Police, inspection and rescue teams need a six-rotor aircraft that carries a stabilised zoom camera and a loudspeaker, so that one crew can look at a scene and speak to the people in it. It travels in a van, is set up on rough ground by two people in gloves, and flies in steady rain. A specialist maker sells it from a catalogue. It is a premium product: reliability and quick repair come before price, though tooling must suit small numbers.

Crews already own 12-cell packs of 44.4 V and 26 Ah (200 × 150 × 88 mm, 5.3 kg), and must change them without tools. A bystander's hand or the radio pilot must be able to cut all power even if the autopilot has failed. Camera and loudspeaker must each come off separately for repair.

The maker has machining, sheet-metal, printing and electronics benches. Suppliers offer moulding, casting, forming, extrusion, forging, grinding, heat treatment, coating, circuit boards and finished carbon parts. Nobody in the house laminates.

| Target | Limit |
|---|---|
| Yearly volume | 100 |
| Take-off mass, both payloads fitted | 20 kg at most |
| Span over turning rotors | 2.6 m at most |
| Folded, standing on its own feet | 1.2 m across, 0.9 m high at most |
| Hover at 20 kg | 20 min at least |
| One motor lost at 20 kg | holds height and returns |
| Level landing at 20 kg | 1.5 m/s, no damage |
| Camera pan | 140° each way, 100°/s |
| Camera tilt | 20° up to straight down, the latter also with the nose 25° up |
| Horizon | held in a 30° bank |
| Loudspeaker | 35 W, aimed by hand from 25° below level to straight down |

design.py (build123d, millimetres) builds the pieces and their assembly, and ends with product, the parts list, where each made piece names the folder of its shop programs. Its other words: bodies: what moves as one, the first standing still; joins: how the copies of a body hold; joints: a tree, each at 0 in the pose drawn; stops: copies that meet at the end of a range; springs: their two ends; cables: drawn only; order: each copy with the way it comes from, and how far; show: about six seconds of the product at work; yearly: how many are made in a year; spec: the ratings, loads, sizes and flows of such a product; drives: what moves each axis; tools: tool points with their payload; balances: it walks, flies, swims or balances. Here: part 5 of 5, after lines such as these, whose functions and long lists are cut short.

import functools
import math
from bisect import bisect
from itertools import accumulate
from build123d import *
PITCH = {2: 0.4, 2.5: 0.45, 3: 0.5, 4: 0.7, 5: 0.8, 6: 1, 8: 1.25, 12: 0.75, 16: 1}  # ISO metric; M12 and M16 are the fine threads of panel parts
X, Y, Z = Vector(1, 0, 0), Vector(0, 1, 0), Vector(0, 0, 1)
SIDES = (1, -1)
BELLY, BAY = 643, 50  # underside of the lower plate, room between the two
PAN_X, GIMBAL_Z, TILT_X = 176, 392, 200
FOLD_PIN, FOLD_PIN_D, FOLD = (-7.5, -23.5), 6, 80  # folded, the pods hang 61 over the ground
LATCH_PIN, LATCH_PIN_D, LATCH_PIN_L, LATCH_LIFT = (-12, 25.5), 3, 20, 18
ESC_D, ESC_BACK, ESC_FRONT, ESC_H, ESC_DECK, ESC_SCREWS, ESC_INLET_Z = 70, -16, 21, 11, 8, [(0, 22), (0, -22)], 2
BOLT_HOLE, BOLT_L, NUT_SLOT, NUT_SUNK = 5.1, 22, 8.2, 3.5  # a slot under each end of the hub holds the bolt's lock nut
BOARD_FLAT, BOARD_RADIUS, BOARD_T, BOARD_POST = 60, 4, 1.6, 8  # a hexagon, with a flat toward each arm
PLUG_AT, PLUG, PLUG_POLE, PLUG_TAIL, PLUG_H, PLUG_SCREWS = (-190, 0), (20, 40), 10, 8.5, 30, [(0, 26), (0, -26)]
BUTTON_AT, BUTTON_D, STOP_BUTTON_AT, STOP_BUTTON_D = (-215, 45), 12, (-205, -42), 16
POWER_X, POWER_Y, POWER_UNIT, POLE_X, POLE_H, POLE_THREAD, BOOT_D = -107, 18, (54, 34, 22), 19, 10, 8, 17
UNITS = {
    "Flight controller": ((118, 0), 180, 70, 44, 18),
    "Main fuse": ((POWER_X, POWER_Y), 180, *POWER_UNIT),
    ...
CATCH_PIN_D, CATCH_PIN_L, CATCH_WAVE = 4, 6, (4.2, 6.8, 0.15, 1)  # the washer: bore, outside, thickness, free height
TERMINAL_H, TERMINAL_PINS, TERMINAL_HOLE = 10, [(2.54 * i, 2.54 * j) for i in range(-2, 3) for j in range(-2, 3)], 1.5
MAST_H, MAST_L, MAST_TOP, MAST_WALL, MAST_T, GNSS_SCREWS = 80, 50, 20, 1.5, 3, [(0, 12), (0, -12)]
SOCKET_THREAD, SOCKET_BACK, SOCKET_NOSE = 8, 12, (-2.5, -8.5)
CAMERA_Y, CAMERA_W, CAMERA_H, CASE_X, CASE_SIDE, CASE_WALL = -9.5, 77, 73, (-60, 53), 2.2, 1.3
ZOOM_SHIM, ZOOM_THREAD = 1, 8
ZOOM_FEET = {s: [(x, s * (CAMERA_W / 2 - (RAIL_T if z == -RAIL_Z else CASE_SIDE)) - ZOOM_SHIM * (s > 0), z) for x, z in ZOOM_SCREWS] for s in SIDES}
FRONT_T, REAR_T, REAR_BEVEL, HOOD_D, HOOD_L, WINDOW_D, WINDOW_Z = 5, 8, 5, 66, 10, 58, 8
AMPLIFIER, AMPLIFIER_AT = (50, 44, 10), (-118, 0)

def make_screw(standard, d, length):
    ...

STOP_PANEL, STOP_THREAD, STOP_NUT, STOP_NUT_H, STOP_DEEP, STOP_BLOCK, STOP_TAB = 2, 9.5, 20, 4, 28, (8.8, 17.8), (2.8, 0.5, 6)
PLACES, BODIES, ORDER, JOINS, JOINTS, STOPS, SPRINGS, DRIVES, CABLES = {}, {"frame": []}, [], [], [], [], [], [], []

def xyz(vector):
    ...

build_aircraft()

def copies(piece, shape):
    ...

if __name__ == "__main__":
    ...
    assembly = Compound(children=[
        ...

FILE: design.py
        *copies("Countersunk screw M3x6", make_screw("ISO10642", 3, 6)),  # Countersunk screw M3x6
        *copies("Countersunk screw M3x8", make_screw("ISO10642", 3, 8)),  # Countersunk screw M3x8
        *copies("Cross screw M4x6", make_screw("ISO7380", 4, 6)),  # Cross screw M4x6
        *copies("Set screw M2.5x4", make_screw("ISO4026", 2.5, 4)),  # Set screw M2.5x4
        *copies("Tapping screw 2.2x6.5", make_screw("TAPPING", 2.2, 6.5)),  # Tapping screw 2.2x6.5
        *copies("Tapping screw 2.9x16", make_screw("TAPPING", 2.9, 16)),  # Tapping screw 2.9x16
        *copies("Tapping screw 2.9x9.5", make_screw("TAPPING", 2.9, 9.5)),  # Tapping screw 2.9x9.5
    ])

BLACK, GREY, CARBON = "#2b2c2e anodised", "#55575a anodised", "#232426 anodised"
ORANGE, RED, PLASTIC, BLADE, TUBE = "#f57c17 plastic", "#c4121f paint", "#2b2c2e plastic", "#3b3c3e plastic", "#232426 plastic"


def made(folder, material, finish, **more):
    return {"folder": folder, "material": material, "finish": finish, **more}


def bought(name, material, finish, grams, **more):
    return {"bought": name, "material": material, "finish": finish, "grams": grams, **more}


def thread(d, start, run, male=False):
    return {"male": male, "d": d, "pitch": PITCH[d], "from": xyz(start), "to": xyz(Vector(start) + run)}


def unit_threads(length):
    return [thread(3, (s * (length / 2 - 7), 0, 0), Z * 6) for s in SIDES]


def socket_threads(d):
    return [thread(d, (0, 0, 0), Z * SOCKET_THREAD, male=True), thread(d, (0, 0, SOCKET_NOSE[0]), Z * (SOCKET_NOSE[1] - SOCKET_NOSE[0]), male=True)]


def spinning(turns):
    return {f"rotor {k}": (-1) ** k * 360 * turns for k in range(1, 7)}


def each(joint, value):
    return {joint.format(k): value for k in range(1, 7)}


POWER_THREADS = unit_threads(POWER_UNIT[0]) + [thread(5, (s * POLE_X, POWER_Y - PLUG_POLE, POLE_H), -Z * POLE_THREAD) for s in SIDES]
STOP_BUTTON = "emergency stop button 16 mm, 30 mm head, twist release, 1 NC"

product = {
    "name": "Industrial hexacopter with zoom gimbal and loudspeaker",
    "yearly": 100,
    "pieces": {
        "Lower plate": made("lower_plate", "aluminium 7075-T6", CARBON),
        "Upper plate": made("upper_plate", "aluminium 7075-T6", CARBON),
        "Frame web": made("frame_web", "aluminium 5052-H32", "aluminium"),
        "Frame rib": made("frame_rib", "aluminium 7075-T6", "aluminium"),
        "Fairing": made("fairing", "ASA", PLASTIC),
        "Canopy": made("canopy", "ASA", ORANGE),
        "Rim catch": made("rim_catch", "PA12", PLASTIC),
        "Mirrored rim catch": made("mirrored_rim_catch", "PA12", PLASTIC),
        "Rim seal": made("rim_seal", "foam", "black foam"),
        "Hinge base": made("hinge_base", "aluminium 7075-T6", BLACK),
        "Arm socket": made("arm_socket", "aluminium 7075-T6", BLACK),
        "Latch": made("latch", "aluminium 7075-T6", BLACK),
        "Hinge pin": made("hinge_pin", "stainless steel 420", "stainless steel"),
        "Brake plate": made("brake_plate", "stainless steel 304", "stainless steel"),
        "Hinge baffle": made("hinge_baffle", "foam", "black foam"),
        "Latch spring": made("latch_spring", "stainless steel 304", "stainless steel"),
        "Wire grommet": made("wire_grommet", "rubber EPDM", "black rubber"),
        "Motor pod": made("motor_pod", "aluminium 6061-T6", BLACK),
        "Pod cover": made("pod_cover", "aluminium 6061-T6", BLACK),
        "Pod lens": made("pod_lens", "PETG", "#6a6d70 plastic"),
        "Motor base": made("motor_base", "aluminium 6061-T6", BLACK),
        "Motor bell": made("motor_bell", "aluminium 6061-T6", BLACK),
        "Flux ring": made("flux_ring", "mild steel S235", "zinc steel"),
        "Motor shaft": made("motor_shaft", "stainless steel 420", "stainless steel"),
        "Motor spacer": made("motor_spacer", "aluminium 6061-T6", "aluminium"),
        "Hub": made("hub", "aluminium 7075-T6", BLACK),
        "Hub plate": made("hub_plate", "aluminium 7075-T6", GREY),
        "Blade sleeve": made("blade_sleeve", "aluminium 7075-T6", GREY),
        "Leg mount": made("leg_mount", "aluminium 7075-T6", BLACK),
        "Leg sleeve": made("leg_sleeve", "aluminium 7075-T6", BLACK),
        "Tee": made("tee", "aluminium 7075-T6", BLACK),
        "Tee skirt": made("tee_skirt", "PA12", PLASTIC),
        "Strut liner": made("strut_liner", "phenolic laminate", "#2b2c2e plastic"),
        "Strut puck": made("strut_puck", "phenolic laminate", "#2b2c2e plastic"),
        "Strut pin": made("strut_pin", "stainless steel 303", "stainless steel"),
        "Red skid cap": made("skid_cap", "rubber EPDM", "#a3242a rubber"),
        "Black skid cap": made("skid_cap", "rubber EPDM", "black rubber"),
        "Battery tray": made("battery_tray", "aluminium 5052-H32", BLACK),
        "Battery mat": made("battery_mat", "foam", "black foam"),
        "Lip pad": made("lip_pad", "foam", "black foam"),
        "Damping pad": made("damping_pad", "foam", "grey foam"),
        "Power board": made("power_board", "FR4", "green"),
        "Mast": made("mast", "PA12", PLASTIC),
        "Hanger": made("hanger", "aluminium 6061-T6", BLACK),
        "Lower damper plate": made("lower_damper_plate", "aluminium 7075-T6", CARBON),
        "Upper damper plate": made("upper_damper_plate", "aluminium 7075-T6", CARBON),
        "Control box": made("control_box", "aluminium 6061-T6", BLACK),
        "Pan collar": made("pan_collar", "aluminium 6061-T6", BLACK),
        "Drive base": made("drive_base", "aluminium 6061-T6", BLACK),
        "Drive bell": made("drive_bell", "aluminium 6061-T6", BLACK),
        "Drive shaft": made("drive_shaft", "stainless steel 303", "stainless steel"),
        "Drive spacer": made("drive_spacer", "aluminium 6061-T6", "aluminium"),
        "Stop ring": made("stop_ring", "stainless steel 304", "stainless steel"),
        "Roll base": made("roll_base", "aluminium 6061-T6", BLACK),
        "Roll bell": made("roll_bell", "aluminium 6061-T6", BLACK),
        "Roll shaft": made("roll_shaft", "stainless steel 420", "stainless steel"),
        "Roll spacer": made("roll_spacer", "aluminium 6061-T6", "aluminium"),
        "Pan arm": made("pan_arm", "aluminium 6061-T6", GREY),
        "Arm cap": made("arm_cap", "aluminium 6061-T6", BLACK),
        "Harness strip": made("harness_strip", "rubber EPDM", "black rubber"),
        "Yoke bar": made("yoke_bar", "aluminium 6061-T6", GREY),
        "Motor arm": made("motor_arm", "aluminium 6061-T6", GREY),
        "Motor cap": made("motor_cap", "aluminium 6061-T6", GREY),
        "Idler arm": made("idler_arm", "aluminium 6061-T6", GREY),
        "Idler cap": made("idler_cap", "aluminium 6061-T6", GREY),
        "Trim weight": made("trim_weight", "aluminium 6061-T6", BLACK),
        "Camera case": made("camera_case", "aluminium 6063-T6", GREY),
        "Camera front": made("camera_front", "aluminium 6061-T6", GREY),
        "Camera back": made("camera_back", "aluminium 6061-T6", GREY),
        "Camera bracket": made("camera_bracket", "aluminium 6061-T6", GREY),
        "Tilt pivot": made("tilt_pivot", "aluminium 7075-T6", BLACK),
        "Horn": made("horn", "ASA", "#c4121f plastic"),
        "Horn reflector": made("horn_reflector", "PA12", RED),
        "Horn cover": made("horn_cover", "PA12", RED),
        "Driver pad": made("driver_pad", "foam", "black foam"),
        "Horn fork": made("horn_fork", "aluminium 6061-T6", GREY),
        "Amplifier case": made("amplifier_case", "PA12", PLASTIC),
        "Amplifier lid": made("amplifier_lid", "aluminium 6061-T6", BLACK),
        "Pylon": made("pylon", "PA12", PLASTIC),
        "Receiver back": made("receiver_back", "PA12", PLASTIC),
        "Receiver front": made("receiver_front", "PA12", PLASTIC),
        "Arm tube": bought("roll-wrapped carbon tube 35 x 33, cut to 490 and drilled", "carbon-epoxy", TUBE, 81),
        "Leg tube": bought("roll-wrapped carbon tube 30 x 28, cut to 541", "carbon-epoxy", TUBE, 76),
        "Skid tube": bought("roll-wrapped carbon tube 20 x 17, cut to 528", "carbon-epoxy", TUBE, 71),
        "Strut spring": bought("polyurethane die spring 16 x 6.5, 80 Shore A, free length 85, 1000 N at 35%", "polyurethane rubber", "green rubber", 17),
        "Blade CCW": bought("carbon folding propeller blade 28 inch, anticlockwise, of a balanced pair", "carbon-epoxy", BLADE, 40),
        "Blade CW": bought("carbon folding propeller blade 28 inch, clockwise, of a balanced pair", "carbon-epoxy", BLADE, 40),
        "Motor stator": bought("wound stator 81 x 8, 36 slots, 115 rpm/V, 44.4 V, 17 A steady, 34 A peak", "laminated silicon steel", "steel", 70),
        "Motor windings": bought("wound stator 81 x 8, 36 slots, 115 rpm/V, 44.4 V, 17 A steady, 34 A peak", "copper", "copper", 45),
        "Motor magnets": bought("rotor magnet set, 42 poles, N45SH", "neodymium", "nickel", 22),
        "Bearing 6900 outer": {"bought": "BEARING 6900"},
        "Bearing 6900 inner": {"bought": "BEARING 6900"},
        "Wave washer": bought("wave spring washer for a 22 mm bearing seat, 21.6 x 17.8 x 0.3, 30 N", "spring steel", "bright steel", 0.3, flexible=True),  # drawn at its fitted height
        "Motor shim": bought("shim ring 10 x 13.5 x 1", "steel", "bright steel", 0.5),
        "Motor circlip": bought("shaft circlip DIN 471 10 x 1, groove 9.6 x 1.1", "spring steel", "blackened spring steel", 0.4, flexible=True),
        "Speed controller": bought("brushless speed controller 12S 40 A, potted, with sockets for supply, phases and LED", "aluminium and electronics", "dark blue anodised", 50, threads=[thread(3, (x, y, 0), Z * 6) for x, y in ESC_SCREWS]),
        "Navigation LED": {"bought": "LED 5"},
        "Phase plug": bought("cable plug MT60, 3 poles 60 A, keyed", "PA6 and brass", "yellow plastic", 3.5),
        "Light plug": bought("cable plug JST GH, 2 poles 1 A, keyed", "PA6 and brass", "white plastic", 0.1),
        "Blade washer": bought("thrust washer 8.2 x 16 x 0.5, PTFE-faced", "ptfe on bronze mesh", "dark grey plastic", 0.3),
        "Blade disc spring": bought("disc spring DIN 2093 C, 16 x 8.2 x 0.4, 154 N", "spring steel 51CrV4", "blackened spring steel", 0.47, flexible=True),
        "Blade bush": bought("wrapped plain bush 8 x 10 x 8, PTFE-lined", "steel, bronze and ptfe", "bright steel", 1.7),
        "Blade bolt": bought("wafer-head screw M5 x 22, head 13", "stainless steel", "stainless steel", 4.9, threads=[thread(5, (0, 0, 0), -Z * BOLT_L, male=True)]),
        "Hinge bush": bought("flanged plain bush 6 x 8 x 5, flange 12, bronze", "phosphor bronze", "bronze", 1.5),
        "Hinge shim": bought("shim ring DIN 988 6 x 12 x 0.5", "steel", "bright steel", 0.33),
        "Hinge disc spring": bought("disc spring DIN 2093 A, 12.5 x 6.2 x 0.7, 660 N", "spring steel 51CrV4", "blackened spring steel", 0.51, flexible=True),
        "Latch pin": {"bought": "ISO2338 3x20"},
        "Stop pin": bought("hardened dowel pin 5 m6 x 45, steel, ISO 8734, brass-plated", "hardened steel", "brass", 6.9),
        "Frame standoff": bought("aluminium hexagon standoff M4 x 50", "aluminium 7075", "black anodised", 5.1, threads=[thread(4, (0, 0, 0), Z * 10), thread(4, (0, 0, BAY), -Z * 10)]),
        "Board post": bought("aluminium hexagon standoff M3 x 8", "aluminium", "black anodised", 0.4, threads=[thread(3, (0, 0, 0), Z * BOARD_POST)]),
        "Hanger post": bought("aluminium hexagon standoff M3 x 50, male and female", "aluminium 7075", "black anodised", 3.5, threads=[thread(3, (0, 0, 0), Z * 10), thread(3, (0, 0, BAY), Z * 6, male=True)]),
        "Satellite receiver": bought("GNSS receiver with compass, 5 V 0.5 W", "plastic and electronics", "white plastic", 35, threads=[thread(3, (x, y, 0), Z * 6) for x, y in GNSS_SCREWS]),
        "Flight controller": bought("flight controller with IMU and barometer, two 5 V inputs, 3 W", "aluminium and electronics", "silver anodised", 70),
        "Main fuse": bought("bolt-down fuse 225 A 58 V, in a holder with a snap lid and M5 terminals", "PA6 and copper", "black plastic", 38, threads=POWER_THREADS),
        "Main switch": bought("solid-state main switch 60 V 250 A, with M5 terminals, precharge, stop loop and two latching kill inputs, one with 5 V for its receiver", "aluminium and electronics", "black anodised", 60, threads=POWER_THREADS),
        "Converter 5 V": bought("DC-DC converter 60 V to twice 5 V 3 A", "aluminium and electronics", "silver anodised", 30, threads=unit_threads(UNITS["Converter 5 V"][2])),
        "Converter 12 V": bought("DC-DC converter 60 V to 12 V 5 A", "aluminium and electronics", "silver anodised", 30, threads=unit_threads(UNITS["Converter 12 V"][2])),
        "Converter 24 V": bought("DC-DC converter 60 V to 24 V 3 A", "aluminium and electronics", "silver anodised", 30, threads=unit_threads(UNITS["Converter 24 V"][2])),
        "Data radio": bought("command and telemetry radio with kill output, 5 V 4 W", "aluminium and electronics", "blue anodised", 40, threads=unit_threads(UNITS["Data radio"][2])),
        "Video radio": bought("two-way video and data radio with two network ports, 12 V 8 W", "aluminium and electronics", "red anodised", 80, threads=unit_threads(UNITS["Video radio"][2])),
        "Stop receiver": bought("radio stop receiver with inner antenna and kill output, 5 V 0.2 W, paired with a radio stop button", "plastic and electronics", "black plastic", 15, threads=unit_threads(UNITS["Stop receiver"][2])),
        "Whip antenna": bought("whip antenna 260 mm, M8 bulkhead", "plastic and brass", "black plastic", 35, threads=[thread(8, (0, 0, 0), Z * 10, male=True)]),
        "Stub antenna": bought("stub antenna 140 mm, M8 bulkhead", "plastic and brass", "black plastic", 22, threads=[thread(8, (0, 0, 0), Z * 10, male=True)]),
        "Antenna nut": {"bought": "ISO4035 M8"},
        "Arming button": bought("panel push button 12 mm, momentary, flush, 2 A", "stainless steel 304", "stainless steel", 5.8, threads=[thread(BUTTON_D, (0, 0, 0), -Z * 12, male=True)]),
        "Button nut": bought("thin panel nut M12x0.75, hexagon 14, 2 thick, brass", "nickel brass", "nickel", 1, threads=[thread(BUTTON_D, (0, 0, 0), Z * 2)]),
        "Stop button body": bought(STOP_BUTTON, "pa6", "black plastic", 5, threads=[thread(STOP_BUTTON_D, (0, 0, -STOP_THREAD), Z * 9, male=True)]),
        "Stop button head": bought(STOP_BUTTON, "pa6", "red plastic", 6),
        "Stop button nut": bought(STOP_BUTTON, "pa6", "grey plastic", 1.5, threads=[thread(STOP_BUTTON_D, (0, 0, -5.9), Z * 3.9)]),
        "Stop button contacts": bought(STOP_BUTTON, "pa6", "grey plastic", 5),
        "Clinch nut M3": {"bought": "CLINCH M3"},  # the hardened stainless kind, for this hard sheet
        "Panel nut M16": bought("thin panel nut M16x1, hexagon 18, 2 thick, brass", "nickel brass", "nickel", 1.4, threads=[thread(16, (0, 0, 0), Z * 2)]),
        "Gimbal socket": bought("round panel socket GX16, 8 poles, 5 A, keyed", "zinc and brass", "nickel", 11.7, threads=socket_threads(16)),
        "Speaker socket": bought("round panel socket GX12, 6 poles, 3 A, keyed", "zinc and brass", "nickel", 6.3, threads=socket_threads(12)),
        "Gimbal plug": bought("round cable plug GX16, 8 poles, 5 A, keyed", "zinc and brass", "nickel", 23.7, threads=[thread(16, (0, 0, SOCKET_NOSE[1]), Z * 5)]),
        "Speaker plug": bought("round cable plug GX12, 6 poles, 3 A, keyed", "zinc and brass", "nickel", 12.7, threads=[thread(12, (0, 0, SOCKET_NOSE[1]), Z * 5)]),
        "Loom socket": bought("board connector XT60I, 2 poles 60 A and a signal pin, keyed", "PA6 and brass", "yellow plastic", 3.5),
        "Loom plug": bought("cable plug XT60I, 2 poles 60 A and a signal pin, keyed", "PA6 and brass", "yellow plastic", 3.5),
        "Cable lug": bought("tubular cable lug 25 mm2, M5, with a shrunk sleeve on its barrel", "tinned copper", "nickel", 8),
        "Board terminal": bought("board power terminal M5, 13 x 13 x 10, 25 pins, 250 A", "tinned brass", "nickel", 13.5, threads=[thread(5, (0, 0, TERMINAL_H), -Z * POLE_THREAD)]),
        "Plus link": bought("insulated copper braid link 25 mm2, pressed ends, M5 holes 80 apart", "tinned copper", "red rubber", 24),
        "Minus link": bought("insulated copper braid link 25 mm2, pressed ends, M5 holes 40 apart", "tinned copper", "black rubber", 14),
        "Conical washer M5": bought("conical spring washer DIN 6796, 5.3 x 11 x 1.2", "spring steel", "bright steel", 0.7),  # drawn pressed flat
        "Terminal boot": bought("insulating boot for an M5 terminal, 17 across", "rubber EPDM", "black rubber", 0.7),
        "Grommet": bought("slit rubber grommet for a 10 mm hole, 10 x 5", "rubber", "black rubber", 0.7),
        "Vent plug": bought("porous breather plug 10 x 4, water-repellent", "sintered polyethylene", "black plastic", 0.2),
        "Edge trim": bought("rubber edge trim for 1.2 mm sheet, cut to 24", "rubber EPDM", "black rubber", 0.3),
        "Battery": bought("lithium battery pack 12S 44.4 V 26 Ah, with protection board and thermistor", "lithium polymer cells", "#27384f plastic", 5340),
        "Battery strap": bought("battery strap 20 mm with buckle", "webbing", "red fabric", 14, flexible=True),
        "Battery socket": bought("panel connector, 2 poles, 250 A, keyed", "PA6 and brass", "yellow plastic", 32),
        "Battery plug": bought("cable plug, 2 poles, 250 A, keyed", "PA6 and brass", "yellow plastic", 28),
        "Catch washer": bought("wave spring washer 6.8 x 4.2 x 0.15, 40 N a mm", "stainless spring steel 301", "stainless steel", 0.03, flexible=True),
        "Catch screw": bought("low-head shoulder screw 4 x 6, M3 x 4", "stainless steel", "stainless steel", 1.4, threads=[thread(3, (0, 0, -CATCH_PIN_L), -Z * 4, male=True)]),
        "Lock nut M3": {"bought": "ISO10511 M3"},
        "Lock nut M4": {"bought": "ISO10511 M4"},
        "Lock nut M5": {"bought": "ISO7040 M5"},
        "Lock nut M6": {"bought": "ISO7040 M6"},
        "Drive stator": bought("wound gimbal stator 40 x 6, 12 slots, 12 V, 0.15 N m", "laminated silicon steel", "steel", 20),
        "Drive windings": bought("wound gimbal stator 40 x 6, 12 slots, 12 V, 0.15 N m", "copper", "copper", 18),
        "Roll stator": bought("wound gimbal stator 40 x 7, bore 25, 12 slots, 12 V, 0.15 N m", "laminated silicon steel", "steel", 24),
        "Roll windings": bought("wound gimbal stator 40 x 7, bore 25, 12 slots, 12 V, 0.15 N m", "copper", "copper", 12),
        "Drive magnets": bought("rotor magnet ring in a steel sleeve, 14 poles", "neodymium and steel", "nickel", 15),
        "Bearing 688 outer": {"bought": "BEARING 688"},
        "Bearing 688 inner": {"bought": "BEARING 688"},
        "Drive wave washer": bought("wave spring washer for a 16 mm bearing seat, 15.6 x 12.8 x 0.2, 20 N", "spring steel", "bright steel", 0.1, flexible=True),  # drawn at its fitted height
        "End pin": {"bought": "ISO2338 2x10"},
        "Harness sleeve": bought("silicone insulating sleeve 11.5 x 8.5, 5 long", "silicone", "black rubber", 0.3),
        "Lead sleeve": bought("silicone insulating sleeve 4 x 3, 3 long", "silicone", "white rubber", 0.02),
        "Roll lead sleeve": bought("silicone insulating sleeve 3.2 x 2.5, 17 long", "silicone", "white rubber", 0.06),
        "Eye sleeve": bought("silicone insulating sleeve 6.3 x 5, 3 long", "silicone", "white rubber", 0.04),
        "Drive shim": bought("shim ring 8 x 10.4 x 1", "steel", "bright steel", 0.3),
        "Drive circlip": bought("shaft circlip DIN 471 8 x 0.8, groove 7.6 x 0.9", "spring steel", "blackened spring steel", 0.2, flexible=True),
        "Encoder magnet": bought("ring magnet 15 x 8 x 2, diametral", "neodymium", "nickel", 1.9),
        "Roll encoder magnet": bought("ring magnet 15 x 10 x 2, diametral", "neodymium", "nickel", 1.5),
        "Encoder board": bought("magnetic encoder board with motor driver, 12 V 1 A, 14 bit", "FR4", "green", 2.5),
        "Gimbal controller": bought("three-axis gimbal controller and video encoder, 12 V 5 W", "FR4", "green", 40),
        "Clear damper": bought("hollow damper ball 18 x 16 for 8 mm holes, silicone 40 Shore A, 1.7 N a mm", "silicone", "#d8dadc rubber", 1.8),
        "Black damper": bought("hollow damper ball 18 x 16 for 8 mm holes, rubber 40 Shore A, 1.7 N a mm", "rubber", "black rubber", 1.8),
        "Zoom block": bought("30x zoom block camera with IMU, 12 V 4 W", "glass, plastic and electronics", "#14181f plastic", 260, threads=[thread(3, foot, -Y * ZOOM_THREAD * s) for s, feet in ZOOM_FEET.items() for foot in feet]),
        "Zoom shim": bought("shim ring DIN 988 3 x 6 x 1, from a set in steps of 0.1", "steel", "bright steel", 0.16),
        "Camera window": bought("coated glass window 58 x 2", "glass", "clear", 13),
        "Horn driver": bought("compression driver speaker 35 W 8 ohm, 25 mm throat", "steel and magnet", "black plastic", 190),
        "Amplifier": bought("class D amplifier 24 V 35 W", "aluminium and electronics", "silver anodised", 30, threads=unit_threads(AMPLIFIER[0])),
        "Audio receiver": bought("network audio receiver 24 V 1 W", "plastic and electronics", "blue plastic", 12),
        "Friction washer": bought("rubber washer 5.3 x 18 x 1, EPDM 80 Shore A", "rubber EPDM", "black rubber", 0.3),
        "Bright screw M2.5x5": {"bought": "ISO7380 M2.5x5", "finish": "stainless steel"},
        "Bright screw M2.5x6": {"bought": "ISO7380 M2.5x6", "finish": "stainless steel"},
        "Bright screw M2.5x8": {"bought": "ISO4762 M2.5x8", "finish": "stainless steel"},
        "Bright screw M3x10": {"bought": "ISO7380 M3x10", "finish": "stainless steel"},
        "Bright screw M4x8": {"bought": "ISO7380 M4x8", "finish": "stainless steel"},
        "Button screw M2.5x6": {"bought": "ISO7380 M2.5x6", "finish": "blackened steel"},
        "Button screw M3x10": {"bought": "ISO7380 M3x10", "finish": "blackened steel"},
        "Button screw M3x5": {"bought": "ISO7380 M3x5", "finish": "blackened steel"},
        "Button screw M3x6": {"bought": "ISO7380 M3x6", "finish": "blackened steel"},
        "Button screw M3x8": {"bought": "ISO7380 M3x8", "finish": "stainless steel"},
        "Button screw M4x10": {"bought": "ISO7380 M4x10", "finish": "blackened steel"},
        "Button screw M4x8": {"bought": "ISO7380 M4x8", "finish": "blackened steel"},
        "Button screw M5x10": {"bought": "ISO7380 M5x10", "finish": "stainless steel"},
        "Cap screw M2.5x30": {"bought": "ISO4762 M2.5x30", "finish": "blackened steel"},
        "Cap screw M2.5x8": {"bought": "ISO4762 M2.5x8", "finish": "blackened steel"},
        "Cap screw M2x4": {"bought": "ISO4762 M2x4", "finish": "blackened steel"},
        "Cap screw M3x12": {"bought": "ISO4762 M3x12", "finish": "blackened steel"},
        "Cap screw M3x35": {"bought": "ISO4762 M3x35", "finish": "blackened steel"},
        "Cap screw M3x6": {"bought": "ISO4762 M3x6", "finish": "blackened steel"},
        "Cap screw M3x8": {"bought": "ISO4762 M3x8", "finish": "blackened steel"},
        "Cap screw M4x35": {"bought": "ISO4762 M4x35", "finish": "blackened steel"},
        "Cap screw M4x8": {"bought": "ISO4762 M4x8", "finish": "blackened steel"},
        "Cap screw M5x35": {"bought": "ISO4762 M5x35", "finish": "stainless steel"},
        "Countersunk screw M3x6": {"bought": "ISO10642 M3x6", "finish": "blackened steel"},
        "Countersunk screw M3x8": {"bought": "ISO10642 M3x8", "finish": "blackened steel"},
        "Cross screw M4x6": {"bought": "ISO7380 M4x6", "finish": "stainless steel"},
        "Set screw M2.5x4": {"bought": "ISO4026 M2.5x4", "finish": "blackened steel"},
        "Tapping screw 2.2x6.5": {"bought": "TAPPING 2.2x6.5", "finish": "blackened steel"},
        "Tapping screw 2.9x16": {"bought": "TAPPING 2.9x16", "finish": "blackened steel"},
        "Tapping screw 2.9x9.5": {"bought": "TAPPING 2.9x9.5", "finish": "blackened steel"},
    },
    "bodies": BODIES,
    "joins": JOINS,  # screws in metal also get medium threadlocker, which is not listed
    "joints": JOINTS,
    "stops": STOPS,
    "springs": SPRINGS,
    "drives": DRIVES,
    "tools": [{"on": "Camera case-1", "at": [TILT_X + CASE_X[1] + FRONT_T + HOOD_L, CAMERA_Y, GIMBAL_Z], "payload_kg": 0}],
    "balances": True,  # it flies: six rotors lift 44 kg
    # Rails:
    #   44.4 V (50.4 V charged), battery: 50 A in hover, 206 A for seconds at the drives' peak. 250 A plug and 4 AWG; in plus the 225 A main fuse, in minus the 250 A main switch; from each a 25 mm2 link to the power board with its shunt.
    #     Six speed controllers (rated 40 A; each takes 34 A at most), each behind a 50 A fuse, by a plugged loom through hinge and tube; each drives its motor's three phases and its LED, both plugged.
    #     Three converters, each plugged, and behind its own fuse.
    #   5 V, twice 3 A: one output for the flight controller, which feeds the satellite receiver; the other for the command radio alone, by its own lead.
    #   12 V, 5 A: video radio, and through the gimbal plug the gimbal controller; its harness reaches the three encoder and driver boards and the camera.
    #   24 V, 3 A: through the speaker plug the amplifier, which feeds the audio receiver and the horn driver.
    # Signals: the flight controller has one lead to the power board (six throttle lines, which go on in the looms; volts and amperes), and one each to arming button, satellite receiver and command radio.
    #   Gimbal plug: CAN from the flight controller (aim, zoom, heading), and the network lead to the video radio.
    #   Speaker plug: the network lead from the video radio, which brings speech to the audio receiver.
    #   Main switch: the loop of the belly's stop button, and a kill lead each from command radio and stop receiver; it feeds the stop receiver. For this and for itself it still needs a thin fused lead from plus, which isn't drawn.
    "cables": CABLES,
    "order": ORDER,
    "show": [
        {"move": {"horn": 35}, "seconds": 0.6},
        {"move": {**spinning(2), "tilt": -35}, "seconds": 0.9, "steady": True},
        {"move": {**spinning(5), "pan": 85, "roll": 15, "tilt": -105}, "seconds": 1.1, "steady": True},
        {"move": {**spinning(8), "pan": -85, "roll": -15, "tilt": 15}, "seconds": 1.5, "steady": True},
        {"move": {**spinning(10), "pan": 0, "roll": 0, "tilt": 0}, "seconds": 0.9, "steady": True},
        {"move": {**each("blade {}a", 85), **each("blade {}b", -85), **each("latch {}", LATCH_LIFT)}, "seconds": 0.7},
        {"move": each("arm {}", FOLD), "seconds": 1.2}],
    "spec": {"grams": 15300, "volts": 44.4},
}
